**Product:** a heavy six-axis robot arm that stands on the floor, with its floor fixing and a double gripper

**Who needs it and why**
- Builders of machine tools and production cells fit it beside their machines and sell the cell under their own name.
- The first cell loads a thread-cutting machine. The arm lifts out a finished part and puts in a blank in one visit.
- Other cells will carry heavy tools on the same arm.

**Goals**
- Payload: 125 kg at the tool flange, tool included
- Reach: 3.2 m from the vertical axis to the wrist centre
- A full turn on the foot, 180° each way
- Speed: at least 80°/s on the three main axes and 100°/s on the three wrist axes
- Repeatability: 0.2 mm
- Blanks: steel, 62 mm across the middle, 180 mm long, 3 kg

**Limits**
- Mass: 2.2 t at most with floor fixing and gripper, for the customers' cranes
- Foot with its connections: within 1.5 × 1.1 m, mating plugs not counted
- If power or air fails, the arm must not drop and the blank must stay held. A technician must be able to free each joint on its own.
- Coolant mist, chips and three-shift work indoors. The cabling must last through full-range swings.

**Must fit**
- Tool flange to ISO 9409-1, 160 mm bolt circle, M12
- Concrete floor
- Our existing cabinet with the drives: 400 V three-phase, 24 V; air at 6 bar. Everything plugs in at the foot.
- Robot safety to ISO 10218-1

**Business**
- 400 a year
- A premium product: uptime matters more than price, but money must not go where the user gains nothing.
- The maker is a foundry with a machine shop. It can't grind gear teeth, and this volume won't pay for permanent metal moulds for large pieces.

The designer's answer:

## What 125 kg at 3.2 m asks

The payload weighs 1,226 N. With the arm stretched out it hangs 1.80 m from the elbow axis and 3.08 m from the shoulder, which makes 2,210 and 3,780 N·m. With the arm's own estimated mass the elbow needs about 3,960 N·m and the shoulder about 11,200 N·m. Those two figures shape the machine. For hard stops I allow a tilting moment of 50 kN·m at the foot, an estimate still to be tested.

## Decisions

**1. A serial arm, with the elbow drive at the elbow.** A parallel link would keep that motor low. But at full reach the two arms lie about 12° off one line. A 300 mm crank in line with the upper arm then has 63 mm of lever left, and its rod would carry 63 kN. I accept the drive's weight at the elbow. The links are 320 mm forward, 1,280 mm of lower arm, a 200 mm offset and 1,592 mm to the wrist.

**2. Springs carry much of the shoulder's static load.** The large motor gives 28 × 242.73 = 6,800 N·m at the joint, far short of 11,200. A counterweight 0.6 m behind the shoulder would weigh 7,500 / (9.81 × 0.6) = 1,270 kg and break the mass limit. A gas cylinder is smaller, but it loses force as it leaks. So three nested springs, 230 N/mm together, pull on a 125 mm crank. Their force rises from 31 kN with the arm upright to 60 kN at 85°, where it gives about 7.5 kN·m. That leaves the motor about 5,000 N·m at most.

**3. Drives.** Axes 1 to 3 share one motor size, so one spare serves all three.

| Axis | Static need, N·m | Motor × ratio, N·m | Rated at joint, N·m | Speed |
|---|---|---|---|---|
| 1 | none on a level floor | 28 × 188.2 = 5,270 | 4,400 | 100°/s |
| 2 | 5,000 | 6,800 | 5,400 | 90°/s |
| 3 | 3,960 | 18.67 × 270 = 5,040 | 4,000 | 90°/s |
| 4 | 245 plus the tilting unit, wrist bent square | 16 × 48.9 = 780 | 730 | 150°/s |
| 5 | 245 plus the tilting unit | 6.5 × 202.5 = 1,320 | 1,000 | 120°/s |
| 6 | none with a centred load | 6.5 × 81 = 530 | 440 | 190°/s |

Motor 3 is held to 12 A to protect its reducer. It also turns fastest against its limit: 15 rpm × 270 = 4,050 of 4,200 rpm. Cycloidal reducers on axes 1, 2, 3, 5 and 6 bring their own main bearings. Every motor has a spring-applied brake.

**4. Iron as far as the arm tube, aluminium beyond it.** Base, frame, lower arm, arm housing and tube are ductile iron. The 450 mm extender and the wrist are aluminium A356. An iron extender would add about 24 kg at 0.8 m, or 190 N·m, and push axis 3 past its 4,000. The tube runs in taper roller bearings about 365 mm apart.

**5. A hollow first axis, with a coil of cable under it.** Cables looped round the outside would snag over a full turn, so they rise through the centre and motor 1 stands beside it. Twisting only the 0.4 m upright leg would mean 180 / 0.4 = 450° a metre, and the motor cables bear 360. So the harness first lies in a flat 450° coil of 130 to 185 mm radius on the bottom plate. By estimate the coil takes 104° of each half turn. The leg keeps 76°, or 190° a metre. Along axis 4 the cables twist 300° over 1.55 m, or 194° a metre. The twist limits of the other cables and the air hose must still be asked of their makers.

**6. Backlash set at assembly.** Axis 4 uses spur gears so that its centre stays open for cables. The wheels we make aren't ground, so errors in tooth thickness must be taken up elsewhere. The pinion shaft sits in two eccentric bushes, which are pressed in at the angle that leaves 0.03 mm in the last mesh. With true wheels the two meshes together leave 1.2 arcmin, or 0.07 mm at 200 mm from the axis. The bushes can't take up runout or distortion from hardening. Both must be measured, and if the mesh binds, the wheels must be ground outside.

**7. Motor 5 behind the wrist.** Three wheels of 75, 75 and 30 teeth, module 2, put the motor 255 mm behind axis 5, so the fork's throat stays clear for the tilting unit.

**8. Stops beyond the software limits.** Axes 2 and 3 meet rubber dampers 2° past their range, and axis 5 meets buffers 1° past. Axis 1 meets a lever that tips 22° either way, because a fixed stop would cost part of the full turn.

**9. A floor plate spreads the pull.** Eight M24 studs hold the foot at up to 31 kN each in the 50 kN·m case. Concrete takes smaller pulls better, so a 40 mm plate passes the load to 14 M16 anchors at up to 21 kN.

**10. Two grippers at 45° on one wedge.** Springs keep 250 N on each jaw without air. In V-shaped fingers with a friction of 0.15 that holds 87 N along the blank, which weighs 30 N.

## Making 400 a year

- **Large bodies:** sand-cast. Weldments would need many hours each; patterns are shared by 400 sets. As a rule the shapes get 1.5° of draft, 3 mm of stock on cut faces, and cores held at openings. The lower arm's walls are 12 mm.
- **Shafts, pins, piston, bushes:** turned, with press fits ground.
- **Gears:** turned or cut from plate, then hobbed. All but the large centre wheel are case-hardened.
- **Springs:** coiled hot, ends ground, shot-peened.
- **Sheet covers, elbow bracket, stop lever:** laser-cut. Floor plate and stop block are flame-cut.
- **Gripper wedge and fingers:** milled from bar aluminium and anodised.
- **Rubber:** dampers, grommet and button pad are moulded; gaskets are cut from sheet.
- **Bought:** motors, reducers, rolling bearings, seals, valves, grippers, connectors, cable, battery box.

## Assembly and service

1. Join reducer 1, its housing and the frame. Two dowels centre the frame and so set motor 1's mesh.
2. Set this on the base, and the base on the floor plate, which lies on trestles.
3. Fit the lower arm and reducer 2. Press in the arm shaft against an anvil that reaches the bearing's inner ring through a 106 mm bore, so no roller carries the press force.
4. Close the balancer in a press and pin its eye to the arm.
5. Build the arm housing and join it to the lower arm. Add the extender, then the wrist, which is built on a bench.
6. Pull in the harness, coil it from below, and screw on the bottom plate.
7. Close the covers, leak-test, fill with oil, fit the gripper. Anchor the plate before any axis is driven or its brake released, or a hard stop or a falling arm could tip the robot onto someone. Then calibrate.

Motor and resolver cables have plugs of their own. Six buttons behind the bay cover release the brakes one at a time. They draw on the cabinet's 24 V service supply, which is gone in a blackout, when someone could stay pinned. So a fused 24 V battery box of 2 Ah must come with the robot and stay on charge beside the cabinet; it isn't in the model yet. At the foot its plug takes the place of the cabinet's power plug and feeds only the buttons, so mains that return can't drive an axis. The largest brake takes 0.8 A, so a charge holds it open for 2 / 0.8 = 2.5 hours. A released joint can sink under its load, and with the upper arm drawn in the springs can lift axis 2. So a prop or a hand hoist, and a strap against rising, must hold the arm first, or it would press harder on whoever is pinned.

## Check against the brief

| Target | Verdict |
|---|---|
| 125 kg | To be tested. By estimate axis 3 uses 3,960 of 4,000 N·m and axis 2 5,000 of 5,400, so the arm must be weighed. A load centred beyond the flange must be lighter. |
| 3.2 m reach | Met, with nothing to spare: 320 + 1,280 × sin 85° + 1,604.5 = 3,200 mm |
| Full turn | Met, ±180° |
| Speeds | Met: slowest main axis 90°/s against 80, slowest wrist axis 120°/s against 100 |
| Repeatability 0.2 mm | To be tested |
| 2.2 t | Met by estimate, 1,970 kg |
| Foot 1.5 × 1.1 m | Met, 1.28 × 0.97 m over the air regulator |
| Blanks, changed in one visit | Met: fingers cut for 62 mm, two grippers |
| Hold on power or air failure | Blank met at rest, 87 N against 30; stops from full speed and the brakes to be tested |
| Free each joint | Met while the cabinet's 24 V service supply is live: one button per brake. Open in a blackout until the battery box is designed and tested |
| Flange, floor, supplies | Flange met, 11 M12 holes on 160 mm. The foot takes 400 V, 24 V and 6 bar, but the cabinet's drives, plugs and pin order must still be compared with it; anchors to be tested, since the tilting moment is an estimate |
| Coolant mist, chips, ISO 10218-1 | To be tested |
| Three-shift work | Not shown: the life of reducers, gears, bearings and springs must be worked out |
| Cabling life | Missed: the tightest bend is about 75 mm or less, where 89 mm is usual. A wider coil must be worked out, then tested for life |
| Cost | Not costed |

**Weak spots**
- At the end of axis 1's travel the cables bend to about 75 mm or less, where 89 mm is usual for the thickest one. Before release, the coil, its room in the base and the floor plate's hole below must widen until that cable keeps 89 mm, and a life test must settle it. The base's ribs begin where the opened coil ends, so they must give way, and base and plate must be worked out again for the 50 kN·m case.
- Changing the harness means lifting the robot onto trestles. That costs uptime, so it stays open: the customers must be asked whether they can bear it, or the base needs a way in to the coil from the side.
- The shoulder cover and wrist covers may hold small casting voids, so the leak test matters on the two of them that hold oil.
- The model doesn't have these changes due before release: it still has the narrower coil, base room and floor plate hole, and no battery box.

design.py (build123d, millimetres) builds the pieces and their assembly, and ends with product, the parts list, where each made piece names the folder of its shop programs. Its other words: bodies: what moves as one, the first standing still; joins: how the copies of a body hold; joints: a tree, each at 0 in the pose drawn; stops: copies that meet at the end of a range; loops: pins that close a linkage; couples: gears, screws, belts and cables; followers: pushed along until they touch; springs: their two ends; cables: drawn only; order: each copy with the way it comes from, and how far; show: about six seconds of the product at work; stands: false if it is held, hung or bolted down; mounted: what a wall, door or bench holds; pushed: stays until it is moved on; yearly: how many are made in a year; spec: the ratings, loads, sizes and flows of such a product; drives: what moves each axis; tools: tool points with their payload; harnesses: wires and cables with their ends, holds and runs, cut to length; tolerances: datums, sizes and fits that matter, by piece. Part 1 of 5:

FILE: design.py
"""Six-axis floor robot, 125 kg at 3.2 m, on its floor plate, with a double gripper."""
import math
from functools import cache
from typing import NamedTuple

from build123d import *


# ---------------------------------------------------------------- Axes and pose
PLATE_T = 40
SHOULDER = (-320, 780)
LOWER_ARM, ELBOW_OFFSET, UPPER_ARM, FLANGE_S = 1280, 200, 1592, 200
LEAN, TILT_DOWN = 61, 31
POSE = {1: 0, 2: -LEAN, 3: LEAN, 4: 180, 5: -TILT_DOWN, 6: 0}
RANGE = {1: (-180, 180), 2: (-65, 85), 3: (-180, 70), 4: (-300, 300), 5: (-120, 120), 6: (-300, 300)}
SPEED = {1: 100, 2: 90, 3: 90, 4: 150, 5: 120, 6: 190}
PAYLOAD = 125  # kg, tooling included

FOOT = Pos(0, 0, PLATE_T)
LOWER = FOOT * Pos(SHOULDER[0], 0, SHOULDER[1]) * Rot(0, LEAN - 90, 0)
UPPER = Pos((LOWER * Pos(LOWER_ARM, 0, 0)).position) * Pos(0, 0, ELBOW_OFFSET)
WRIST = UPPER * Pos(-UPPER_ARM, 0, 0)
TILT = WRIST * Rot(0, -90 - TILT_DOWN, 0)

# ---------------------------------------------------------------- Shop standards
DRAFT, STOCK, LEAD_IN = 1.5, 3, 0.8
BACK_CHAMFER_ANGLE = 30  # to the bore's axis
PUSH, SLIP = 0.01, 0.06
PIN_PLAY = 0.05  # in the hole that goes over a pressed dowel beside a spigot
GASKET_T, GASKET_GAP = 1, 0.8
CORD, GROOVE_W, GROOVE_DEPTH = 3, 4, 2.3
SET_SCREW, HUB, HUB_WALL = 6, 10, 8
PLUG_SEAT_D, PLUG_SEAT_DEPTH = 28, 1.5  # spot face for the sealing ring of a DIN 908 M20 plug
PITCH = {3: 0.5, 4: 0.7, 5: 0.8, 6: 1, 8: 1.25, 10: 1.5, 12: 1.75, 14: 1.5, 16: 2, 20: 1.5, 24: 3, 36: 3}
CLEARANCE = {3: 3.4, 4: 4.5, 5: 5.5, 6: 6.6, 8: 9, 10: 11, 12: 13.5, 16: 17.5, 24: 26}
HEAD = {3: (5.5, 2.5), 4: (7, 3), 5: (8.5, 4), 6: (10, 5), 8: (13, 6), 10: (16, 8), 12: (18, 10), 16: (24, 14)}
WASHER = {8: (8.4, 16, 1.6), 12: (13, 24, 2.5)}  # ISO 7089, 300 HV
DRILL_POINT = 118
STANDING = (Align.CENTER, Align.CENTER, Align.MIN)
HANGING = (Align.CENTER, Align.CENTER, Align.MAX)
CENTRE = [(0, 0)]


# ---------------------------------------------------------------- Places
def polar(r, angle, about=(0, 0)):
    return about[0] + r * math.cos(math.radians(angle)), about[1] + r * math.sin(math.radians(angle))


def circle_of(count, d, start=0, about=(0, 0)):
    return [polar(d / 2, start + 360 * k / count, about) for k in range(count)]


def grouped(groups, count, d, step):
    """Holes in groups round a circle; the first gap lies on the x axis."""
    return [polar(d / 2, 360 * (g + 0.5) / groups + step * (k - (count - 1) / 2)) for g in range(groups) for k in range(count)]


def corners(w, h, about=(0, 0)):
    return [(about[0] + i * w / 2, about[1] + j * h / 2) for i, j in ((-1, -1), (1, -1), (1, 1), (-1, 1))]


def both_sides(points):
    """Points above the first axis, and their mirror images below it."""
    return [*points, *((p[0], -p[1], *p[2:]) for p in reversed(points))]


def sites(side, level, spots=CENTRE):
    """Places on the face that looks toward side, z outward. Spots are (y, z), (x, z) or (x, y)."""
    k = "XYZ".index(side[1])
    out = [int(side[0] + "1") * (i == k) for i in range(3)]
    return [Plane((*s[:k], level, *s[k:]), x_dir=(0, 1, 0) if k == 0 else (1, 0, 0), z_dir=out).location for s in spots]


def site(side, level, spot=(0, 0), turn=0):
    return sites(side, level, [spot])[0] * Rot(0, 0, turn)


def upon(place, places):
    return [place * p for p in places]


def sunk(places, depth):
    return [p * Pos(0, 0, -depth) for p in places]


def point(place, x=0, y=0, z=0):
    return [round(v, 3) for v in (place * Pos(x, y, z)).position]


def way(place, x=0, y=0, z=0):
    return [round(v, 6) for v in ((place * Pos(x, y, z)).position - place.position).normalized()]


# ---------------------------------------------------------------- Shapes
def outline(points):
    """A closed outline through (x, y) or (x, y, corner radius)."""
    if sum(a[0] * b[1] - a[1] * b[0] for a, b in zip(points, [*points[1:], points[0]])) < 0:
        points = points[::-1]
    ends, edges = [], []
    for before, here, after in zip([points[-1], *points], points, [*points[1:], points[0]]):
        p = Vector(here[:2])
        a, b = (Vector(before[:2]) - p).normalized(), (Vector(after[:2]) - p).normalized()
        r, half = (here[2] if len(here) > 2 else 0), math.radians(a.get_angle(b)) / 2
        ends.append((p + a * (r / math.tan(half)), p + b * (r / math.tan(half))))
        if r:
            edges.append(Edge.make_three_point_arc(ends[-1][0], p + (a + b).normalized() * (r / math.sin(half) - r), ends[-1][1]))
    edges += [Edge.make_line(a[1], b[0]) for a, b in zip(ends, [*ends[1:], ends[0]]) if (a[1] - b[0]).length > 1e-6]
    return Face(Wire(edges))


def oblong(x0, x1, y0, y1, r=0):
    return outline([(x0, y0, r), (x1, y0, r), (x1, y1, r), (x0, y1, r)])


def sector(r0, r1, angles, radius, about=(0, 0)):
    """An outline between two radii, with flanks that point at the centre."""
    return outline([(*polar(r, angles[k], about), radius) for r, k in ((r0, 0), (r1, 0), (r1, 1), (r0, 1))])


def disc(d, about=(0, 0)):
    return Face(Wire.make_circle(d / 2, Plane((*about, 0))))


def inset(face, by):
    return Face(face.outer_wire().offset_2d(-by))


def prism(face, place, height):
    with BuildPart() as body:
        extrude(face, amount=height, dir=(0, 0, 1))
    return place * body.part


def drafted(face, place, up, down=0, edge=0, draft=DRAFT):
    """The outline raised with draft to one or both sides, its far edges rounded."""
    halves = []
    for height, side in ((up, 1), (down, -1)):
        if height:
            with BuildPart() as half:
                extrude(face, amount=height, taper=draft)
                if edge:
                    fillet(half.faces().sort_by(Axis.Z)[-1].edges(), edge)
            halves.append(half.part if side > 0 else half.part.mirror(Plane.XY))
    return place * (halves[0] + halves[1:])


def spun(profile, place=Pos(), arc=360):
    """A body of revolution about z through (radius, z) or (radius, z, corner radius)."""
    with BuildPart() as body:
        revolve(Plane.XZ * outline(profile), Axis.Z, arc)
    return place * body.part


def boss(place, d, height, foot=4):
    """A cast boss whose face lies at the place, blended into a wall that lies height below."""
    r = d / 2 + 0.05 * height
    return spun([(0, 0), (d / 2, 0, 1.5), (r, 0.3 - height, foot), (r + foot + 3, -0.3 - height), (r + foot + 3.3, -height - 5), (0, -height - 5)], place)


def tie_bridge(place, height):
    """A cast staple along x, on whose back the harness lies; its legs reach down by the height."""
    return place * prism(oblong(-30, 30, -height, 0, 8) - oblong(-17, 17, -height - 10, -11, 5), site("-Y", 6), 12)


def eased(rows, count):
    """Rows at even steps, on curves that pass through the given ones and never overshoot them."""
    rates = [[(v - u) / (b[0] - a[0]) for u, v in zip(a, b)] for a, b in zip(rows, rows[1:])]
    slopes = [rates[0], *([2 * p * q / (p + q) if p * q > 0 else 0 for p, q in zip(a, b)] for a, b in zip(rates, rates[1:])), rates[-1]]
    for i in range(count):
        x = rows[0][0] + (rows[-1][0] - rows[0][0]) * i / (count - 1)
        k = max(j for j in range(len(rows) - 1) if rows[j][0] <= x)
        h = rows[k + 1][0] - rows[k][0]
        t = (x - rows[k][0]) / h
        yield [(1 + 2 * t) * (1 - t) ** 2 * a + t * (1 - t) ** 2 * h * p + t * t * (3 - 2 * t) * b + t * t * (t - 1) * h * q
               for a, b, p, q in zip(rows[k], rows[k + 1], slopes[k], slopes[k + 1])]


def hull_section(y0, y1, z0, z1, r, parting):
    a, b = (abs(y - parting) * math.tan(math.radians(DRAFT)) for y in (y0, y1))
    return [(y0, z0 + a, r), (parting, z0), (y1, z0 + b, r), (y1, z1 - b, r), (parting, z1), (y0, z1 - a, r)]


def hull(rows, parting, wall=0, count=14, round_end=False):
    """A smooth body along x through rows (x, y0, y1, z0, z1, corner radius), drafted from y = parting. With wall: the room inside."""
    rows = [(x, y0 + wall, y1 - wall, z0 + wall, z1 - wall, max(r - wall, 6)) for x, y0, y1, z0, z1, r in rows]
    with BuildPart() as body:
        loft([Plane.YZ.offset(row[0]) * outline(hull_section(*row[1:], parting)) for row in eased(rows, count)])
        if round_end:
            x, y0, y1, z0, z1, r = rows[-1]
            middle = (z0 + z1) / 2
            half = [(y0, middle), (y1, middle), *hull_section(y0, y1, z0, z1, r, parting)[3:]]
            revolve(Plane.YZ.offset(x) * outline(half), Axis((x, 0, middle), (0, 1, 0)), 180)
    return body.part


# ---------------------------------------------------------------- Machined features
class Drilled(NamedTuple):
    places: list
    d: float
    depth: float

    def tool(self):
        r = self.d / 2
        return spun([(0, 1), (r, 1), (r, -self.depth), (0, -self.depth - tip(self.d))])


class Reamed(NamedTuple):
    places: list
    d: float
    depth: float
    core = property(lambda self: round(20 * (self.d - 0.2)) / 20)  # a stock drill
    drilled = property(lambda self: self.depth + 0.5)

    def tool(self):
        return stepped_hole(self)


class Tapped(NamedTuple):
    places: list
    d: float
    depth: float
    core = property(lambda self: self.d - PITCH[self.d])
    drilled = property(lambda self: self.depth + 2 * PITCH[self.d])

    def tool(self):
        return stepped_hole(self)


class Bored(NamedTuple):
    """An H7 seat with a lead-in, opened out from a hole of diameter core."""
    places: list
    d: float
    depth: float
    core: float = 0

    def tool(self):
        r = self.d / 2
        return spun([(0, 0.5), (r + LEAD_IN + 0.5, 0.5), (r, -LEAD_IN), (r, -self.depth), (0, -self.depth)])


class Faced(NamedTuple):
    """A round or ring-shaped face, cleared to a height above it. What stands inside the ring stays."""
    places: list
    d: float
    inner: float = 0
    height: float = STOCK + 1

    def tool(self):
        return spun([(self.inner / 2, 0), (self.d / 2, 0), (self.d / 2, self.height), (self.inner / 2, self.height)])


class Milled(NamedTuple):
    """An oblong face or pocket floor, cleared to a height above it."""
    places: list
    w: float
    h: float
    height: float = STOCK + 1
    r: float = 10

    def tool(self):
        return prism(oblong(-self.w / 2, self.w / 2, -self.h / 2, self.h / 2, self.r), Pos(), self.height)


class Slabbed(Milled):
    """A face that runs on under an overhang, cut from the side by a disc cutter of the corners' radius."""


class Undercut(NamedTuple):
    """A groove or back face that a disc cutter reaches through a bore; it begins at a depth."""
    places: list
    d: float
    depth: float
    width: float
    bore: float

    def tool(self):
        return prism(disc(self.d), Pos(0, 0, -self.depth - self.width), self.width)


class BackChamfer(NamedTuple):
    """The lead-in for an O-ring that enters a bore at its far end, which lies at a depth; a dovetail cutter reaches it through the bore."""
    places: list
    d: float
    depth: float

    def tool(self):
        r, rise = self.d / 2, LEAD_IN / math.tan(math.radians(BACK_CHAMFER_ANGLE))
        return spun([(0, 2 * rise - self.depth), (r - LEAD_IN, 2 * rise - self.depth), (r + 2 * LEAD_IN, -rise - self.depth), (0, -rise - self.depth)])


def tight(d):
    """A ground shaft for a press fit in an H7 bore: larger by twice that bore's tolerance."""
    return d + (0.04 if d <= 30 else 0.05 if d <= 50 else 0.06 if d <= 80 else 0.07)


def tip(d):
    return d / 2 / math.tan(math.radians(DRILL_POINT / 2))


def stepped_hole(hole):
    r, c = hole.d / 2, hole.core / 2
    return spun([(0, 1), (r, 1), (r, -hole.depth), (c, -hole.depth), (c, -hole.drilled), (0, -hole.drilled - tip(hole.core))])


def machine(features):
    """Cuts the features out of the part that is being built."""
    for kinds in ((Faced, Milled, Undercut), Bored, BackChamfer, (Drilled, Reamed, Tapped)):
        tools = [(f.places, f.tool()) for f in features if isinstance(f, kinds)]
        if tools:
            add([place * tool for places, tool in tools for place in places], mode=Mode.SUBTRACT, clean=False)


def recesses(side, level, spots, d=16):
    """Sink the heads of the screws that hold a casting down while that face is milled."""
    return Drilled(sites(side, level + int(side[0] + "1") * STOCK, spots), d, STOCK + 6)


def seen_from(place, features):
    return [f._replace(places=upon(place.inverse(), f.places)) for f in features]


class Screws(NamedTuple):
    """ISO 4762 screws of class 12.9 on one link: the places that they bear on, and the thickness that they clamp.

    All go in with medium thread locker, which also seals the threads that reach an oil room."""
    link: Location
    places: list
    d: int
    length: int
    grip: float
    washer: float = 0  # thickness of the washer between head and place

    def holes(self, beyond=1):
        return Drilled(self.places, CLEARANCE[self.d], self.grip + beyond)

    def threads(self, beyond=3):
        return Tapped(sunk(self.places, self.grip), self.d, self.length - self.grip - self.washer + beyond)

    def seats(self, height):
        return Faced(self.places, HEAD[self.d][0] + 4, 0, height)


class FaceSeal(NamedTuple):
    """An O-ring in the groove of a joint face, which closes metal on metal and squeezes it by 23%."""
    link: Location
    place: Location
    bore: int

    def groove(self, inner=0):
        return Faced(sunk([self.place], GROOVE_DEPTH), self.bore + 2 * GROOVE_W, inner or self.bore, GROOVE_DEPTH + 0.2)


class Spring(NamedTuple):
    """A compression spring of the balancer, from its step on the piston to its seat in the housing."""
    outer: float
    wire: float
    coils: float
    free: float
    step: float
    seat: float
    fitted = property(lambda self: self.seat - PISTON_Z - self.step)


class Turned(NamedTuple):
    """Steps (diameter, length) along z from 0, outside and inside. Threads: {step: pitch}, each with a round relief at its shoulder."""
    outside: list
    inside: list = []
    threads: dict = {}
    grooves: list = []  # for circlips: diameter of the seat, of the groove, from z, width
    tapers: dict = {}  # {step: [(diameter, distance from its shoulder), ...]}, in place of a sharp corner
    length = property(lambda self: sum(n for _, n in self.outside))

    def contour(self, inner=False):
        """(radius, z) of one side, with a lead-in at every edge."""
        steps, sign, z, points = self.inside if inner else self.outside, -1 if inner else 1, 0, []
        for k, (d, n) in enumerate(steps):
            drops = [sign * (d - steps[j][0]) / 2 if 0 <= j < len(steps) else d for j in (k - 1, k + 1)]
            low, high = (min(LEAD_IN, drop / 2) for drop in drops)
            foot = [(across / 2, z + along) for across, along in self.tapers.get(k, [(d, 0)])]
            points += [(d / 2 - sign * low, z), (d / 2, z + low)] if low > 0 else foot
            z += n
            points += [(d / 2, z - high), (d / 2 - sign * high, z)] if high > 0 else [(d / 2, z)]
        return points or [(0, 0), (0, self.length)]

    def reliefs(self):
        """(root diameter, from z, to z) of each thread's relief."""
        for k, pitch in self.threads.items():
            d, n = self.outside[k]
            start = sum(n for _, n in self.outside[:k]) + (0 if k and self.outside[k - 1][0] > d else n - 2 * pitch)
            yield d - 1.5 * pitch, start, start + 2 * pitch

    def solid(self):
        with BuildPart() as body:
            add(spun(self.contour() + self.contour(inner=True)[::-1]))
            for d, z0, z1 in self.reliefs():
                add(spun([(d / 2, z0, (z1 - z0) / 2), (d, z0), (d, z1), (d / 2, z1, (z1 - z0) / 2)]), mode=Mode.SUBTRACT)
            for *diameters, z, width in self.grooves:
                seat, root = (d / 2 for d in diameters)
                add(spun([(root, z), (2 * seat - root, z), (2 * seat - root, z + width), (root, z + width)]), mode=Mode.SUBTRACT)
        return body.part


class Gear(NamedTuple):
    """A 20 degree involute spur gear, with a tooth on its x axis."""
    module: float
    teeth: int
    shift: float = 0
    thinned: float = 0.05  # modules
    r = property(lambda self: self.module * self.teeth / 2)
    d = property(lambda self: self.module * (self.teeth + 2 + 2 * self.shift))
    backlash = property(lambda self: self.thinned * self.module)

    def gaps(self, z0, z1):
        """The ring of metal that the hob takes away."""
        pressure = math.radians(20)
        base, root, top = self.r * math.cos(pressure), self.d / 2 - 2.25 * self.module, self.d / 2 + 0.1
        thick = self.module * (math.pi / 2 + 2 * self.shift * math.tan(pressure)) - self.backlash

        def flank(r, tooth, side):
            roll = math.acos(min(base / r, 1))
            half = thick / 2 / self.r + math.tan(pressure) - pressure - math.tan(roll) + roll
            return polar(r, 360 * tooth / self.teeth + side * math.degrees(half))

        start, edges = max(base, root), []
        for k in range(self.teeth):
            for side in (-1, 1):
                edges.append(Edge.make_three_point_arc(*(flank(r, k, side) for r in (start, (start + top) / 2, top))))
                if base > root:
                    edges.append(Edge.make_line(flank(root, k, side), flank(base, k, side)))
            edges += [Edge.make_line(flank(top, k, -1), flank(top, k, 1)), Edge.make_line(flank(root, k, 1), flank(root, k + 1, -1))]
        return prism(Face(Wire.make_circle(top + 2), [Wire(edges)]), Pos(0, 0, z0), z1 - z0)


def meshed(gear, place, mate, mate_place):
    """The mate's place, turned so that its teeth stand in the gear's gaps."""
    a, b = (math.degrees(math.atan2(v.Y, v.X)) for v in ((place.inverse() * mate_place).position, (mate_place.inverse() * place).position))
    return mate_place * Rot(0, 0, b + (a * gear.teeth + 180) / mate.teeth)


class Key(NamedTuple):
    """A DIN 6885 key on the x side of its shaft: width, height, length, and how far it stands out."""
    shaft: float
    w: float
    h: float
    length: float
    proud: float
    reach = property(lambda self: self.shaft / 2 + self.proud + 0.3)
    hub = property(lambda self: self.shaft + 2 * HUB_WALL)

    def floor(self, z):
        return site("+X", self.shaft / 2 + self.proud - self.h, (0, z))

    def seat(self, z):
        return Milled([self.floor(z)], self.w, self.length, self.h, self.w / 2)

    def solid(self, z=0):
        return self.floor(z) * self.seat(z).tool()

    def keyway(self, z0, z1):
        return prism(oblong(0, self.reach, -self.w / 2, self.w / 2), Pos(0, 0, z0), z1 - z0)

    def set_screw_hole(self, z):
        """Through the hub, a quarter turn from the key."""
        return Tapped(sites("+Y", self.hub / 2, [(0, z)]), SET_SCREW, HUB_WALL + 3)


# ---------------------------------------------------------------- Bought drive units
class Motor(NamedTuple):
    name: str
    width: float
    length: float
    flange: float
    bolt_circle: float
    screw: int
    spigot: float
    shaft: float
    key: Key
    rated: float
    peak: float
    kg: float

    def screws(self, link, place, length):
        return Screws(link, upon(place, sites("+Z", self.flange, circle_of(4, self.bolt_circle, 45))), self.screw, length, self.flange)


class Reducer(NamedTuple):
    """A two-stage cycloidal reducer with its own main bearings. The output face lies on z = 0 and the motor toward +z."""
    name: str
    ratio: float
    output: tuple  # diameter, length, bore
    case: tuple  # diameter, from, to
    flange: tuple  # diameter, from, to
    case_holes: list
    output_holes: list
    cranks: tuple  # count, circle
    seal: tuple  # O-ring bore, cord, z
    kg: float


class Bearing(NamedTuple):
    name: str
    bore: float
    d: float
    width: float
    grams: float
    shaft = property(lambda self: self.bore + (0.025 if self.bore > 100 else 0.012))  # m5, k5
    seat = property(lambda self: self.d - 0.02)  # N7


class Circlip(NamedTuple):
    """A DIN 472 ring: thickness, height of the lugs, width opposite the gap, plier holes, groove diameter, and the gap as fitted."""
    t: float
    lug: float
    b: float
    hole: float
    groove: float
    gap: float


SPIGOT_LENGTH = 8
# Each motor gives its rated torque without end up to its first speed, and more for seconds up to its second. At full speed motors 1 to 6 turn at
# 3140, 3640, 4050, 1220, 4050 and 2570 rpm, against 295, 342, 381, 197, 318 and 202 V of their own.
LARGE = Motor("AC servo motor 5.9 kW 400 V 18 A, 2000 to 4200 rpm, with 24 V brake and resolver", 176, 240, 14, 210, 10, 95, 42, Key(32, 10, 8, 20, 3), 28, 75, 26)
MEDIUM = Motor("AC servo motor 2.5 kW 400 V 6 A, 1500 to 2400 rpm, with ground pinion, 24 V brake and resolver", 130, 245, 16, 145, 8, 70, 54, None, 16, 45, 15)
SMALL = Motor("AC servo motor 2 kW 400 V 5 A, 3000 to 5000 rpm, with 24 V brake and resolver", 104, 190, 12, 120, 8, 70, 70, Key(19, 6, 6, 14, 2.5), 6.5, 19, 8)

REDUCER_1 = Reducer("hollow cycloidal reducer 4900 N m, 35.6 to 1", 35.6, (340, 140, 152), (410, 12, 135), (480, 90, 125),
                    circle_of(24, 448), grouped(3, 6, 260, 14), (3, 240), (400, 5.7, 70), 115)
REDUCER_2 = Reducer("cycloidal reducer 5400 N m, 242.73 to 1", 242.73, (290, 150, 50), (348, 10, 140), (396, 90, 125),
                    circle_of(32, 373), grouped(4, 5, 236, 13), (4, 124), (338.5, 5.7, 70), 88)
REDUCER_3 = Reducer("cycloidal reducer 4000 N m, 270.176 to 1", 270.176, (240, 120, 50), (282, 14, 118), (330, 30, 65),
                    circle_of(24, 307), grouped(3, 7, 200, 12) + grouped(3, 4, 156, 16), (3, 124), (276, 3.53, 80), 60)
REDUCER_5 = Reducer("cycloidal reducer 1000 N m with input shaft, 81 to 1", 81, (150, 62, 30), (180, 15, 62), (214, 40, 54),
                    circle_of(12, 198, 15), grouped(3, 4, 108, 21), (3, 84), (175, 3, 28), 11)
REDUCER_6 = Reducer("cycloidal reducer 600 N m, 81 to 1", 81, (130, 58, 30), (158, 4, 58), (190, 6, 30),
                    circle_of(8, 175, 22.5), grouped(3, 3, 80, 30), (3, 72), (152, 3.53, 42), 8)
PILOT_D, PILOT_LENGTH, BONDED_SEAL = 100, 6, (16.7, 24, 1.5)
SUNS = {2: (LARGE, 46, 50, 28), 3: (LARGE, 46, 20, 28), 6: (SMALL, 28, 4, 52)}  # motor, diameter, length beyond its shaft and on it

ARM_BEARING = Bearing("spherical roller bearing BS2-2214-2RS, sealed", 70, 125, 38, 1800)
EYE_BEARING = Bearing("spherical roller bearing 22210", 50, 90, 23, 620)
FRONT_BEARING = Bearing("taper roller bearing 32930", 150, 210, 38, 3900)
REAR_BEARING = Bearing("taper roller bearing 32920", 100, 140, 25, 1150)
SHAFT_BEARING = Bearing("taper roller bearing 30204", 20, 47, 15.25, 125)
IDLER_BEARING = Bearing("ball bearing 6204", 20, 47, 14, 110)
TILT_BEARING = Bearing("ball bearing 61916, sealed", 80, 110, 16, 380)
IDLER_CIRCLIP, EYE_CIRCLIP = Circlip(1.75, 6.4, 4.4, 2.5, 49.5, 7.3), Circlip(3, 8.6, 7.6, 3.5, 93.5, 14)

# ---------------------------------------------------------------- Floor plate and base
PLATE_OUTLINE = both_sides([(-500, 110, 20), (-470, 270, 20), (-380, 410, 20), (-233, 485, 20), (413, 485, 20), (500, 408, 20)])
PLATE_HOLE, BOTTOM_PLATE_T = 500, 2
ANCHORS = both_sides([(-460, 85), (-415, 265), (-276, 425), (-92, 448), (74, 448), (221, 448), (377, 440)])
FOOT_BOLTS = [polar(400, quarter + angle) for quarter in (0, 90, 180, 270) for angle in (37.5, 52.5)]
FOOT_PIN_ANGLE, FOOT_SLOT, FOOT_SLOT_DEPTH = 45, (14, 12 + SLIP), 32  # the second pin stands in a slot that points at the first
FOOT_PINS = circle_of(2, 800, FOOT_PIN_ANGLE)
FOOT_HEIGHT, FOOT_TOP, FOOT_HALF, NECK_TOP, NECK_FLANGE, SLEEVE_D = 65, 78, 382, 205, 40, 115
BASE_PAD = site("+Z", 124, (312, -138))
BASE_BRIDGE = site("-Z", 70, (388, 0))
COIL_R, COIL_ANGLE, COIL_Z = (185, 130), 450, 18  # the harness's flat coil round axis 1, in the middle of that axis's range
COIL_BRIDGE = site("-Z", 78, polar(COIL_R[0], -90))  # holds the coil's outer end, high enough for the next turn to slide under it
BASE_RIB, BASE_RIB_T, COIL_ROOM = (175, 530), 22, (220, 60)  # the ribs stand back to this radius, up to this height
BASE_PLAN = [(-414, 175, 320), (-282, FOOT_HALF, 170)]
BOX_PROFILE = [(395, -STOCK), (603, -STOCK), (692, 204, 16), (414, 179.7, 16), (395, 120, 30)]
BOX_TOP = Pos(414, 0, 179.7) * Rot(0, -5, 0) * Pos(0, 0, -2)
BASE_COVER = (14, 188, 345, 2)  # from, to, half width, thickness
PANEL_X, PANEL_Z, PANEL = 585, 88, (660, 156, 5)
PANEL_PLACE = site("+X", PANEL_X, (0, PANEL_Z))
POWER_SOCKET, SIGNAL_SOCKET, USER_SOCKET, AIR_INLET = (-10, -20), (85, -20), (130, -20), (-125, -20)
POWER_CUTOUT, ROUND_CUTOUT, AIR_CUTOUT = (112, 36), 23, 14
STOP_Z, STOP_Y, STOP_T, STOP_LEAN, STOP_HALF, STOP_PIN = 33, -325, 25, 22, 42, 20
STOP_PLACE = site("-Y", STOP_Y, (0, STOP_Z), 90 - STOP_LEAN)
STOP_OUTLINE = both_sides([(-22, 16, 8), (10, STOP_HALF, 10), (85, STOP_HALF, 40), (228, 27, 25), (268, 54, 6), (288, 54, 4)])
STOP_BOSS_TOP = 106
LUG_Z, STOP_SEAT, STOP_BLOCK_T, STOP_BAR = 347, site("+Y", 330, (0, 374), 180), 50, (180, 52)
EARTH_PLACE = site("+X", 420, (-160, 109))

# ---------------------------------------------------------------- Axis 1 and frame
LIP_Z, RIB_Z, DECK_Z, CEILING_Z, DECK_TOP = 214, 252, 362, 395, 412
RIBS, RIB_R, RIB_CIRCLE = 24, 290, 536
DECK_PINS, DECK_PIN, DECK_PIN_PLAY = circle_of(2, 526, 75), (12, 32), 0.1  # centre the frame on the gearbox, and so set the mesh of motor 1
WHEEL_1, PINION_1, GEAR_1_Z, GEAR_1_WIDTH, WHEEL_1_WEB = Gear(3, 148), Gear(3, 28), 370, 22, 10
MOTOR_1_AT = (0, -WHEEL_1.r - PINION_1.r)
REDUCER_1_PLACE, WHEEL_1_PLACE = site("+Z", NECK_TOP), site("+Z", GEAR_1_Z)
MOTOR_1_PLACE = site("+Z", DECK_TOP, MOTOR_1_AT, 180)
ROTOR_1_PLACE = meshed(WHEEL_1, WHEEL_1_PLACE, PINION_1, MOTOR_1_PLACE)
NEAR_WALL, FAR_WALL, RING_R, RING_FACE, RING_MOUTH = (-158, -116), (256, 340), 264, -205, 410
REDUCER_2_PLACE, MOTOR_2_PLACE = site("-Y", 0, SHOULDER), site("-Y", -245, SHOULDER, -90)
COVER_PLACE, RING_SCREWS = site("-Y", RING_FACE, SHOULDER), circle_of(16, 442, 18)
COVER_PLUGS = upon(COVER_PLACE, sites("+Z", 44, [polar(176, 86), polar(176, 148)]))
DECK_PLUGS = sites("-Y", PLUG_SEAT_DEPTH - 349, [(-95, 387), (95, 387)])
OIL_WAY_SKEW = 7  # degrees toward the pinion, which leads the oil ways past the gearbox screws
ARM_SHAFT_PLACE = site("-Y", FAR_WALL[1] + 14, SHOULDER)
BOARD_BAY, BAY_FLOOR, BOARD_SEAT, STANDOFF = (-200, 195, 425, 725), 277, 282, 40
BAY_COVER = (BOARD_BAY[0] - 20, BOARD_BAY[1] + 20, BOARD_BAY[2] - 20, BOARD_BAY[3] + 20)
BAY_COVER_T, BAY_ENTRY, BAY_ENTRY_D = 3, site("+Y", FAR_WALL[0], (-158, 463)), 70
BAY_COVER_Y = FAR_WALL[1] + GASKET_GAP + BAY_COVER_T
BAY_SCREWS = [*((x, z) for x in (-190, -65, 60, 185) for z in (BAY_COVER[2] + 10, BAY_COVER[3] - 10)), *((x, z) for x in (BAY_COVER[0] + 10, BAY_COVER[1] - 10) for z in (520, 630))]
MEASURING_BOARD, BRAKE_BOARD, BOARD_T = (160, 100), (140, 60), 1.6
MEASURING_PLACE = site("+Y", BOARD_SEAT + STANDOFF, (100, 660), 180)
BRAKE_PLACE = site("+Y", BOARD_SEAT + STANDOFF, (-65, 660), 180)
MEASURING_HOLES, BRAKE_HOLES = corners(150, 76, (0, 7)), [*corners(130, 48), (0, 24), (0, -24)]
BRAKE_BUTTONS, BUTTON_H, BUTTON_GAP = [(20 * k - 50, 11) for k in range(6)], 5, 2
BATTERY_PLACE = site("+Y", BAY_FLOOR, (150, 470), 180)
FAN_SOCKET = site("+Z", 756.7, (66, -134))

# ---------------------------------------------------------------- Balancer
TRUNNION, BALANCER_Y, CRANK = (290, 654), 70, 125
CRANK_ANGLE = math.degrees(math.atan2(TRUNNION[1] - SHOULDER[1], TRUNNION[0] - SHOULDER[0])) - 90  # the rod is shortest with the arm upright
EYE_AT = polar(CRANK, CRANK_ANGLE)
PIVOT, EYE = Vector(point(FOOT, TRUNNION[0], BALANCER_Y, TRUNNION[1])), Vector(point(LOWER, EYE_AT[0], BALANCER_Y, EYE_AT[1]))
BALANCER = Plane(PIVOT, x_dir=(0, 1, 0), z_dir=EYE - PIVOT).location
ROD = BALANCER * Pos(0, 0, (EYE - PIVOT).length)
CAN_R, CAN_WALL, CAN_REAR, CAN_FRONT, SPRING_SEAT, OCTAGON_R, END_PLATE_T = 168, 14, -128, 315, 290, 192, 12
JOURNAL_D, JOURNAL_FROM, BRACKET_T, BRACKET_REACH, BRACKET_SPAN = 50, 185, 42, 40, 136
JOURNAL_SEAT, JOURNAL_COLLAR, TRUNNION_BUSH = 40, (64, 5.5), (50, 55, 30)
JOURNALS = [site("+X", JOURNAL_FROM), site("-X", -JOURNAL_FROM)]
BRACKET_PLACES = [site("-Y", NEAR_WALL[1], TRUNNION), site("+Y", FAR_WALL[0], TRUNNION)]
EYE_D, EYE_WIDTH, EYE_SHANK, ROD_D, ROD_LENGTH, PISTON_HUB = 120, 54, 120, 50, 460, 36
ROD_THREAD, ROD_TAIL, ROD_STUB, ROD_FLATS, PISTON_BORE = 36, 38, 45, 46, 40  # both ends are tightened to 900 N m against the flats
ROD_PIN, ROD_PIN_AT = (8, 50), 35  # locks the eye; its hole is drilled through both once they are tight
EYE_COLLAR, EYE_PAD_Y = 58, 41  # the inner ring is held between the shaft's collar and a spacer on the cheek's pad
EYE_DEPTH = (EYE_WIDTH - EYE_BEARING.width) / 2
PISTON_Z = (EYE - PIVOT).length - EYE_SHANK - ROD_LENGTH - PISTON_HUB
PISTON_PLACE = BALANCER * Pos(0, 0, PISTON_Z)
# Together 230 N/mm: 31 kN with the arm upright, 60 kN and 7.5 kN m at 85 degrees. With the rated load, axis 2 is left 5.0 kN m at most
SPRINGS = {
    "Outer spring": Spring(296, 32, 5, 525, 22, SPRING_SEAT),
    "Middle spring": Spring(218, 25, 7, 510, 28, SPRING_SEAT),
    "Inner spring": Spring(156, 18, 10, 505, 32, SPRING_SEAT - 8),
}
GUIDE_PLACE, GUIDE_SCREWS = BALANCER * site("-Z", CAN_FRONT + 14), circle_of(6, 126)
CAP_PLACE = site("-Z", CAN_REAR - END_PLATE_T)
BUSH, WIPER = (50, 55, 40), (ROD_D, 64, 8)

# ---------------------------------------------------------------- Lower arm
ARM_ROWS = [(195, 2, 250, -66, 214, 22), (280, 12, 254, -56, 213, 22), (380, 52, 266, -60, 207, 22), (500, 100, 284, -88, 192, 22),
            (650, 136, 304, -126, 172, 22), (820, 157, 314, -165, 155, 22), (1000, 163, 314, -200, 150, 22), (1140, 163, 306, -222, 157, 22),
            (LOWER_ARM, 163, 305, -230, 166, 22)]
ARM_PARTING, ARM_WALL, FORK_GAP, ARM_OUTSIDE = 218, 12, (36, 200), 250
ANVIL_WAY = 106  # through the far cheek, so that a press's anvil backs the bearing's inner ring while the arm shaft goes in
ELBOW_AT, ELBOW_FACE, ELBOW_WALL, ELBOW_OUTSIDE = (LOWER_ARM, 0), 160, 30, 308
ARM_BRIDGES = [site("+Z", 0, (300, 160)), site("-Y", 260, (1090, 0))]  # within a hand's reach of the fork's mouth and the elbow's opening
OUTPUT_2_PLACE = site("-Y", 0, turn=CRANK_ANGLE)
OUTPUT_3_PLACE = site("-Y", ELBOW_FACE, ELBOW_AT)

# ---------------------------------------------------------------- Arm housing and axis 4
AXIS_3 = (0, -ELBOW_OFFSET)
NOSE_X, CASE_WALL, SEAM_X, TAIL_X, MOTOR_4_X = -166, 250, 268, 368, 230
REDUCER_3_PLACE, MOTOR_3_PLACE = site("-Y", ELBOW_FACE, AXIS_3), site("-Y", -25, AXIS_3, 180)
CASE_OUTLINE = [(-218, -138, 34), (0, -156), (95, -150, 60), (153, -70, 60), (153, 85, 60), (60, 188, 50), (0, 192), (-62, 188, 34), (-218, 78, 40)]
CASE_SCREWS = [(-200, -120), (-100, -134), (70, -137), (139, -62), (139, 70), (50, 174), (-56, 174), (-130, 123), (-204, -45)]
CASE_SPOTS, CASE_DOWELS = ([CASE_SCREWS[k] for k in chosen] for chosen in ((0, 4, 5, 7), (3, 8)))
DOWEL_SLEEVE, SHIM = (8.5, 12, 14), (37, 46.9, 1)
CASE_DOWEL_ZONE, CASE_DOWEL_PLAY = 0.04, 0.03  # position of the sleeves' holes, and their play in the cover
# The flanks of these gears would be ground after hardening; the shop hobs them to size
TUBE_WHEEL, SHAFT_PINION, SHAFT_WHEEL, PINION_4 = Gear(3, 86, -0.4, 0.005), Gear(3, 13, 0.4, 0.005), Gear(1.25, 96, -0.4, 0.02), Gear(1.25, 13, 0.4, 0.02)
SHAFT_4_AT = polar(TUBE_WHEEL.r + SHAFT_PINION.r, 170)
MOTOR_4_AT = polar(SHAFT_WHEEL.r + PINION_4.r, 267, SHAFT_4_AT)
# Both cups of the pinion shaft sit in eccentric bushes. These go in with their marks at the one angle that leaves 0.03 mm in the last mesh: 1.2 arcmin in all
ECCENTRIC_D, ECCENTRIC_LENGTH, THROW, THROW_ANGLE = 56, 13.5, 0.2, 260
ECCENTRIC_AT = polar(-THROW, THROW_ANGLE, SHAFT_4_AT)
FRONT_BEARING_X, REAR_BEARING_X, TUBE_WHEEL_X, SHAFT_4_X, SHAFT_4_LENGTH = -112, 222, 326, 355, 118.5
FRONT_CAGE_ROOM, REAR_CAGE_ROOM = (194, 7), (131, 15)  # diameter and depth, so that each shoulder touches its cup alone: 32930 and 32920
OIL_ROOM_3 = [(-200, -400), (200, -400), (200, -78), (-60, -78), (-95, -118), (-200, -118)]  # bounds of axis 3's oil room, clear of the tube and the front bearing
TUBE_WHEEL_PLACE = site("-X", TUBE_WHEEL_X)
SHAFT_4_PLACE = meshed(TUBE_WHEEL, TUBE_WHEEL_PLACE, SHAFT_PINION, site("-X", SHAFT_4_X, SHAFT_4_AT))
SHAFT_WHEEL_Z, SHAFT_WHEEL_WIDTH, BUSH_BOSS_X = 71.25, 32, SHAFT_4_X - 14
MOTOR_4_PLACE = site("-X", MOTOR_4_X, MOTOR_4_AT, 180)
ROTOR_4_PLACE = meshed(SHAFT_WHEEL, SHAFT_4_PLACE, PINION_4, MOTOR_4_PLACE)
TUBE_KEY, SHAFT_KEY = Key(98, 28, 16, 70, 6), Key(28, 8, 7, 28, 3)
CASE_PLUG = site("+Z", 192 - PLUG_SEAT_DEPTH, (322, -30))
POSTS = [site("+Z", 136, (-140, 0)), site("-Z", -160, (250, -165))]
ELBOW_BRACKET_PLACE = site("+Y", 135, (-124, 36), 180)
LINER_FLANGE = 6  # of the liner that keeps the harness off the turning bore
LINER_PLACE = site("-X", TAIL_X + LINER_FLANGE)

# ---------------------------------------------------------------- Arm tube and extender
EXTENDER, WRIST_LENGTH = 450, 550
TUBE_X = WRIST_LENGTH + EXTENDER - UPPER_ARM
TUBE_PLACE, EXTENDER_PLACE = site("+X", TUBE_X), site("+X", TUBE_X - EXTENDER)
TUBE_R, TUBE_FLAT, NARROW_FLAT, JOINT_R, JOINT_T, JOINT_SPIGOT, JOINT_SPIGOT_LENGTH = 88, 79, 83.5, 117, 24, 150, 5
JOINT_HOLES, JOINT_PIN, JOINT_FILLET = grouped(4, 3, 208, 20), [(0, 102)], 4
COLLAR_Z, COLLAR_D = NOSE_X - 4 - TUBE_X, 216
WINDOW_Z, WINDOW = 282, (130, 54)
TUBE_PAD, PAD_GRIP, PAD_WASHER = site("-X", -TUBE_FLAT, (0, 155)), 10, WASHER[8]
TUBE_GLAND, TUBE_BRIDGE = site("+X", TUBE_FLAT, (0, 295)), Rot(0, 0, 240) * site("+X", -46, (0, 205), 90)
RAIL_PLACE, RAIL = site("-Z", -JOINT_R, (TUBE_X - 225, 0)), (550, 70, 6)
RAIL_HOLES = [(-213, 0), (195, 0)]
VALVE_PLACES = upon(RAIL_PLACE, sites("+Z", RAIL[2], [(-75, 0), (80, 0)]))
RAIL_CLAMPS = upon(RAIL_PLACE, sites("+Z", RAIL[2], [(-190, 0), (222, 0)]))

# ---------------------------------------------------------------- Wrist
CHEEK_IN, CHEEK_FLOOR, CHEEK_OUT, CHEEK_RIM, WRIST_WALL, WRIST_COVER_H = 112, 138, 160, 18, 9, 43
CHEEK_OUTLINE = both_sides([(-146, 139, 134), (302, 124, 104), (358, 34, 100)])
COVER_SCREWS = both_sides([(-123, 61), (-30, 124), (90, 122), (215, 118), (331, 60)])
WRIST_COVER_PLACES = [site(side, level) for side, level in (("-Y", -CHEEK_OUT - GASKET_GAP), ("+Y", CHEEK_OUT + GASKET_GAP))]
WRIST_PLUGS = sites("+Z", WRIST_COVER_H - 4, [(138, 94), (266, -43)])
WHEEL_5, IDLER_5, PINION_5, GEAR_5_Y, GEAR_5_WIDTH = Gear(2, 75), Gear(2, 75), Gear(2, 30), -188, 16
IDLER_X = WHEEL_5.r + IDLER_5.r
MOTOR_5_X = IDLER_X + IDLER_5.r + PINION_5.r
TILT_HALF, TILT_R, TILT_REAR, TILT_FRONT, MOTOR_ROOM = 98, 106, -118, 174, 71
REDUCER_5_PLACE, WHEEL_5_PLACE = site("-Y", -TILT_HALF), site("+Y", GEAR_5_Y, turn=30)  # its set screw faces a gap between the output screws
IDLER_PLACE = meshed(WHEEL_5, WHEEL_5_PLACE, IDLER_5, site("+Y", GEAR_5_Y, (IDLER_X, 0)))
MOTOR_5_PLACE = site("+Y", GEAR_5_Y + SMALL.shaft, (MOTOR_5_X, 0))
ROTOR_5_PLACE = meshed(IDLER_5, IDLER_PLACE, PINION_5, MOTOR_5_PLACE)
SUPPORT_PLACE, SUPPORT_D = site("-Y", CHEEK_FLOOR + 7), 90
WRIST_BRIDGE = site("+Z", -12, (456, 14))
WRIST_BOSSES = [site(side, y, (412, 0)) for side, y in (("-Y", -138), ("+Y", 138))]
DISC_S = 170
MOTOR_6_WALL_S = 99  # the oil side of the wall that carries motor 6
REDUCER_6_PLACE, MOTOR_6_PLACE = site("-Z", DISC_S), site("-Z", 80, turn=-90)

# ---------------------------------------------------------------- End stops: cast horns of the lower arm press dampers onto cast lugs, just past each end of a range
DAMPER, DAMPER_PLATE_T, DAMPER_HOLES, OVERRUN = (60, 36, 25), 4, circle_of(2, 32), 2
BACK_HORN, FRONT_HORN, UP_HORN, DOWN_HORN = (9, 20), (70, 80), (291, 305), (231, 245)  # flanks, in degrees from the arm's line
ELBOW_DAMPER_Y = 140


def damper_seat(about, angle, r, side, y, draft=0):
    """The seat of a damper whose face lies at an angle about a joint, and looks anticlockwise (side 1) or clockwise (-1)."""
    back = DAMPER[2] + DAMPER_PLATE_T - y * math.tan(math.radians(draft))
    return site("-Y", 0, about, angle) * site("+Y" if side > 0 else "-Y", -side * back, (r, 0), 90 - 90 * side) * Rot(-draft, 0, 0) * Pos(0, y)


SHOULDER_DAMPERS = [damper_seat(SHOULDER, BACK_HORN[0] + 90 + RANGE[2][0] - OVERRUN, 304, 1, -27),
                    damper_seat(SHOULDER, FRONT_HORN[1] + 90 + RANGE[2][1] + OVERRUN, 224, -1, 19)]
ELBOW_DAMPERS = [damper_seat(AXIS_3, DOWN_HORN[0] + 90 - RANGE[3][1] - OVERRUN, 202, 1, ELBOW_DAMPER_Y, DRAFT),
                 damper_seat(AXIS_3, UP_HORN[1] + 90 - RANGE[3][0] + OVERRUN, 202, -1, ELBOW_DAMPER_Y, DRAFT)]
DAMPER_PLACES = upon(FOOT, SHOULDER_DAMPERS) + upon(UPPER, ELBOW_DAMPERS)
BUFFER, BUFFER_STUD = (40, 15), (8, 10)  # in the fork's throat, where the tilt housing's nose meets them
WRIST_BUFFERS = [Rot(turn, 0, 0) * Rot(0, RANGE[5][1] + 1 - 90, 0) * site("-X", TILT_R + BUFFER[1], (0, 154)) for turn in (0, 180)]

# ---------------------------------------------------------------- Tooling
FLANGE_HOLES, FLANGE_PIN, FLANGE_PIN_D = circle_of(12, 160)[1:], [(80, 0)], 12  # ISO 9409-1-160-11-M12
ADAPTER_T, SPACER_T, WEDGE_T = 25, 25, 76
WEDGE_S = FLANGE_S + ADAPTER_T + SPACER_T
WEDGE_FOOT, GRIPPER_AT, GRIPPER_H, JAW_STROKE = 20, (66, 330), 78, 14
WEDGE_OUTLINE = [(x, z, r) for z, x, r in both_sides([(WEDGE_S + WEDGE_FOOT, 98, 1), (sum(GRIPPER_AT) - 98, 98, 3), (sum(GRIPPER_AT) - 14, 14, 3)])]
WEDGE_PLACE = site("-Y", WEDGE_T / 2)
GRIPPER_PLACES = [Rot(0, 0, turn) * Pos(GRIPPER_AT[0], 0, GRIPPER_AT[1]) * Rot(0, 45, 0) for turn in (0, 180)]
JAW_SPARE = 3  # stroke left when the fingers meet the blank
JAW_OPEN, JAW_HOLES = (JAW_STROKE, JAW_SPARE), [(45, 0), (62, 0)]
JAW_PLACES = [place * Rot(0, 0, turn) * Pos(gap, 0, GRIPPER_H + 2) for place, gap in zip(GRIPPER_PLACES, JAW_OPEN) for turn in (0, 180)]
FINGER_T, BLANK_D, BLANK_Z, VEE = 30, 62, 100, 30
VEE_ROOT = BLANK_D / 2 / math.cos(math.radians(VEE)) - JAW_SPARE
FINGER_OUTLINE = [(22, 0), (84, 0), (80, 62, 90), (50, 138, 4), (30, 138, 2), polar(22, 90 + VEE, (VEE_ROOT, BLANK_Z)), (VEE_ROOT, BLANK_Z, 7),
                  polar(28, 270 - VEE, (VEE_ROOT, BLANK_Z)), (16, 58), (25, 44, 7), (16, 30), (22, 20, 7)]
FINGER_PLACE = site("-Y", FINGER_T / 2)

BLANK_PLACE = TILT * GRIPPER_PLACES[1] * site("-Y", 90, (0, GRIPPER_H + 2 + BLANK_Z))

# ---------------------------------------------------------------- Oil rooms: the O-rings of their joints, and flush plugs to drain and fill them
FACE_SEALS = {
    "Neck O-ring": FaceSeal(FOOT, REDUCER_1_PLACE, 170),
    "Deck O-ring": FaceSeal(FOOT, site("+Z", DECK_Z), 495),
    "Shoulder O-ring": FaceSeal(FOOT, COVER_PLACE, RING_MOUTH),
    "Tilt O-ring": FaceSeal(TILT, REDUCER_5_PLACE, 126),
}
PORT = 14
PORTS = {
    1: (FOOT, [site("+Y", 272.5, (0, 304))]),
    2: (FOOT, [site("+Y", -5, polar(232, 250, SHOULDER))]),
    3: (UPPER, [site("-Y", 30, AXIS_3, angle) * site("+X", 191.5) for angle in (200, 300)]),
    4: (UPPER, [site("+X", TAIL_X - 2, (0, -130))]),
    6: (TILT, [site(side, x, (0, 107)) for side, x in (("-X", -105), ("+X", 105))]),
}

# ---------------------------------------------------------------- Currents, and the boards' headers (place, nets)
MOTOR_AMPS = {1: 18, 2: 18, 3: 12, 4: 6, 5: 5, 6: 5}  # drive 3 is held to the rating of its reducer
MOTOR_MM2 = {1: 4, 2: 4, 3: 2.5, 4: 1.5, 5: 0.75, 6: 0.75}
BRAKE_AMPS = {1: 0.8, 2: 0.8, 3: 0.8, 4: 0.6, 5: 0.5, 6: 0.5}
LINK_NETS = ["+24V_LINK", "GND", "LINK_A", "LINK_B", "PTC1", "PTC7", "SCREEN"]


def resolver_nets(*axes):
    return [net for k in axes for net in (*(f"{winding}{k}{side}" for winding in ("EXC", "SIN", "COS") for side in "AB"), f"PTC{k}", f"PTC{k + 1}", "SCREEN")]


BRAKE_HEADER = (-32, ["RELEASE", "SERVICE", *(f"BRAKE{k}" for k in BRAKE_AMPS), "GND", None, *["GND"] * 6])
MEASURING_HEADERS = {"J1": (61, [*LINK_NETS, None]), "J2": (34, resolver_nets(1, 2)), "J3": (0, resolver_nets(3, 4)), "J4": (-34, resolver_nets(5, 6)),
                     "J5": (-60, ["BATTERY", "GND"])}

# ---------------------------------------------------------------- Harness clips: link, place of the screw, bundle
FRAME_CLIPS = {
    "Deck clip": (FOOT, site("+Z", 432, (-115, 26), 90), 35),
    "Shoulder clip": (FOOT, site("+X", -336, (174, 500)), 30),
    "Bay clip": (FOOT, site("+Y", 305, (-70, 474), -90), 24),
    "Fan clip": (FOOT, site("-Y", NEAR_WALL[0], (224, 694), 180), 14),
}
TUBE_CLIP = Rot(0, 0, 135) * site("+X", NARROW_FLAT, (0, 287), -90)
CLIPS = {**FRAME_CLIPS, "Conduit clip": (UPPER, TUBE_PLACE * TUBE_CLIP, 30)}

# ---------------------------------------------------------------- Screws
SCREWS = {
    "Base cover screw": Screws(FOOT, upon(BOX_TOP, sites("+Z", BASE_COVER[3], corners(130, 670, (100, 0)))), 6, 12, BASE_COVER[3]),
    "Bottom plate screw": Screws(FOOT, sites("-Z", -BOTTOM_PLATE_T, circle_of(4, 2 * COIL_ROOM[0] + 20, 45)), 6, 12, BOTTOM_PLATE_T),
    "Panel screw": Screws(FOOT, upon(PANEL_PLACE, sites("+Z", PANEL[2], corners(630, 110))), 6, 16, PANEL[2]),
    "Power socket screw": Screws(FOOT, upon(PANEL_PLACE, sites("+Z", PANEL[2] + 5, corners(130, 32, POWER_SOCKET))), 4, 10, 5),
    "Round socket screw": Screws(FOOT, upon(PANEL_PLACE, sites("+Z", PANEL[2] + 3, [s for at in (SIGNAL_SOCKET, USER_SOCKET) for s in corners(24, 24, at)])), 3, 8, 3),
    "Regulator screw": Screws(FOOT, upon(PANEL_PLACE, sites("+Z", PANEL[2] + 5, circle_of(2, 64, 0, AIR_INLET))), 4, 10, 5),
    "Earth screw": Screws(FOOT, sunk([EARTH_PLACE], -1), 6, 10, 1),
    "Reducer 1 output screw": Screws(FOOT, sites("-Z", NECK_TOP - NECK_FLANGE, REDUCER_1.output_holes), 16, 65, NECK_FLANGE),
    "Reducer 1 case screw": Screws(FOOT, upon(REDUCER_1_PLACE, sites("+Z", REDUCER_1.flange[2], REDUCER_1.case_holes)), 12, 55, 35),
    "Centre wheel screw": Screws(FOOT, sites("+Z", GEAR_1_Z + WHEEL_1_WEB, circle_of(8, 165)), 8, 20, WHEEL_1_WEB),
    "Gearbox screw": Screws(FOOT, sites("-Z", RIB_Z, circle_of(RIBS, RIB_CIRCLE, 277.5)[1:-1]), 12, 130, DECK_Z - RIB_Z),
    "Stop block screw": Screws(FOOT, upon(STOP_SEAT, sites("+Z", STOP_BLOCK_T, [(x, 0) for x in (-75, -25, 25, 75)])), 12, 70, STOP_BLOCK_T),
    "Motor 1 screw": LARGE.screws(FOOT, MOTOR_1_PLACE, 30),
    "Reducer 2 case screw": Screws(FOOT, upon(REDUCER_2_PLACE, sites("+Z", REDUCER_2.flange[2], REDUCER_2.case_holes)), 12, 60, 35),
    "Reducer 2 output screw": Screws(LOWER, upon(OUTPUT_2_PLACE, sites("+Z", REDUCER_2.output[1] + BONDED_SEAL[2], REDUCER_2.output_holes)), 16, 180, REDUCER_2.output[1] + BONDED_SEAL[2]),
    "Shoulder cover screw": Screws(FOOT, upon(COVER_PLACE, sites("+Z", 18, RING_SCREWS)), 10, 35, 18),
    "Motor 2 screw": LARGE.screws(FOOT, MOTOR_2_PLACE, 30),
    "Arm shaft screw": Screws(FOOT, upon(ARM_SHAFT_PLACE, sites("-Z", 0, circle_of(6, 116))), 10, 35, 14),
    "Bay cover screw": Screws(FOOT, sites("+Y", BAY_COVER_Y, BAY_SCREWS), 6, 12, BAY_COVER_T + GASKET_GAP),
    "Board screw": Screws(FOOT, upon(MEASURING_PLACE, sites("+Z", BOARD_T, MEASURING_HOLES)) + upon(BRAKE_PLACE, sites("+Z", BOARD_T, BRAKE_HOLES)), 3, 6, BOARD_T),
    "Battery screw": Screws(FOOT, upon(BATTERY_PLACE, sites("+Z", 3, circle_of(2, 56))), 4, 10, 3),
    "Clip screw": Screws(FOOT, sunk([place for _, place, _ in FRAME_CLIPS.values()], -2), 6, 12, 2),
    "Trunnion screw": Screws(FOOT, [s for place in BRACKET_PLACES for s in upon(place, sites("+X", 25 - BRACKET_REACH, circle_of(2, BRACKET_SPAN, 0, (0, BRACKET_T / 2))))], 16, 55, 25),
    "Guide screw": Screws(BALANCER, sites("+Z", CAN_FRONT + 14, GUIDE_SCREWS), 10, 40, 14),
    "End plate screw": Screws(BALANCER, upon(CAP_PLACE, sites("+Z", 0, circle_of(8, 344))), 12, 30, END_PLATE_T),
    "Cap screw": Screws(BALANCER, upon(CAP_PLACE, sites("+Z", 8, circle_of(6, 168))), 8, 20, 8),
    "Shoulder damper screw": Screws(FOOT, [s for place in SHOULDER_DAMPERS for s in upon(place, sites("+Z", DAMPER_PLATE_T, DAMPER_HOLES))], 6, 16, DAMPER_PLATE_T),
    "Elbow damper screw": Screws(UPPER, [s for place in ELBOW_DAMPERS for s in upon(place, sites("+Z", DAMPER_PLATE_T, DAMPER_HOLES))], 6, 16, DAMPER_PLATE_T),
    "Reducer 3 output screw": Screws(LOWER, upon(OUTPUT_3_PLACE, sites("-Z", -ELBOW_WALL, REDUCER_3.output_holes)), 12, 50, ELBOW_WALL),
    "Elbow cover screw": Screws(LOWER, sites("+Y", ELBOW_OUTSIDE + 5, circle_of(6, 262, 0, ELBOW_AT)), 6, 16, 5),
    "Reducer 3 case screw": Screws(UPPER, upon(REDUCER_3_PLACE, sites("-Z", REDUCER_3.flange[1], REDUCER_3.case_holes)), 12, 60, 35),
    "Motor 3 screw": LARGE.screws(UPPER, MOTOR_3_PLACE, 30),
    "Motor 4 screw": MEDIUM.screws(UPPER, MOTOR_4_PLACE, 30),
    "Gear cover screw": Screws(UPPER, sites("+X", TAIL_X - 16, CASE_SCREWS), 8, 110, TAIL_X - 16 - SEAM_X, WASHER[8][2]),  # 24 N m; metal on metal, with flange sealant
    "Liner screw": Screws(UPPER, upon(LINER_PLACE, sites("-Z", 0, circle_of(3, 77))), 4, 14, LINER_FLANGE),
    "Elbow bracket screw": Screws(UPPER, upon(ELBOW_BRACKET_PLACE, sites("+Z", 4, circle_of(2, 24))), 6, 16, 4),
    "Tube screw": Screws(UPPER, upon(TUBE_PLACE, sites("+Z", JOINT_T, JOINT_HOLES)), 12, 55, JOINT_T, WASHER[12][2]),  # 100 N m
    "Extender screw": Screws(UPPER, upon(EXTENDER_PLACE, sites("+Z", JOINT_T, JOINT_HOLES)), 12, 55, JOINT_T, WASHER[12][2]),  # 100 N m
    "Conduit clip screw": Screws(UPPER, [TUBE_PLACE * TUBE_CLIP * Pos(0, 0, 2)], 6, 12, 2),
    "Tube pad screw": Screws(UPPER, [TUBE_PLACE * TUBE_PAD * Pos(0, 0, PAD_GRIP + PAD_WASHER[2])], 8, 20, PAD_GRIP + PAD_WASHER[2]),
    "Rail screw": Screws(UPPER, upon(RAIL_PLACE, sites("+Z", RAIL[2], RAIL_HOLES)), 8, 16, RAIL[2]),
    "Valve screw": Screws(UPPER, [s for place in VALVE_PLACES for s in upon(place, sites("+Z", 34, circle_of(2, 30)))], 4, 40, 34),
    "Rail clamp screw": Screws(UPPER, [s for place in RAIL_CLAMPS for s in upon(place, sites("+Z", 54, circle_of(2, 44, 90)))], 6, 60, 54),
    "Coupling screw": Screws(WRIST, upon(WRIST_BOSSES[1], sites("+Z", 22, circle_of(2, 30))), 5, 30, 22),
    "Reducer 5 case screw": Screws(WRIST, upon(REDUCER_5_PLACE, sites("+Z", REDUCER_5.flange[2], REDUCER_5.case_holes)), 8, 30, 14),
    "Reducer 5 output screw": Screws(TILT, upon(REDUCER_5_PLACE, sites("+Z", REDUCER_5.output[1], REDUCER_5.output_holes)), 10, 80, REDUCER_5.output[1]),
    "Motor 5 screw": SMALL.screws(WRIST, MOTOR_5_PLACE, 25),
    "Support pin screw": Screws(WRIST, upon(SUPPORT_PLACE, sites("-Z", 0, circle_of(6, 112, 30))), 6, 20, 7),
    "Gear side screw": Screws(WRIST, upon(WRIST_COVER_PLACES[0], sites("+Z", 14, COVER_SCREWS)), 6, 25, 14 + GASKET_GAP),
    "Cable side screw": Screws(WRIST, upon(WRIST_COVER_PLACES[1], sites("+Z", 14, COVER_SCREWS)), 6, 25, 14 + GASKET_GAP),
    "Motor 6 screw": SMALL.screws(TILT, MOTOR_6_PLACE, 30),
    "Tilt lid screw": Screws(TILT, sites("-Z", TILT_REAR - 2, corners(156, 100)), 5, 12, 2),
    "Reducer 6 case screw": Screws(TILT, upon(REDUCER_6_PLACE, sites("-Z", REDUCER_6.flange[1], REDUCER_6.case_holes)), 8, 40, 24),
    "Turning disc screw": Screws(TILT, upon(REDUCER_6_PLACE, sites("-Z", -12, REDUCER_6.output_holes)), 10, 25, 12),  # 74 N m
    "Adapter screw": Screws(TILT, sites("+Z", FLANGE_S + 12, FLANGE_HOLES[::2]), 12, 30, 12),
    "Plate screw": Screws(TILT, sites("+Z", WEDGE_S + WEDGE_FOOT, corners(80, 140)), 10, 65, WEDGE_FOOT + SPACER_T),
    "Wedge screw": Screws(TILT, sites("-Z", WEDGE_S, corners(40, 40)), 10, 40, WEDGE_FOOT),
    "Gripper screw": Screws(TILT, [s for place in GRIPPER_PLACES for s in upon(place, sites("+Z", 40, corners(70, 54)))], 8, 55, 40),
    "Finger screw": Screws(TILT, [s for place in JAW_PLACES for s in upon(place, sites("+Z", 48, JAW_HOLES))], 8, 60, 48),
}
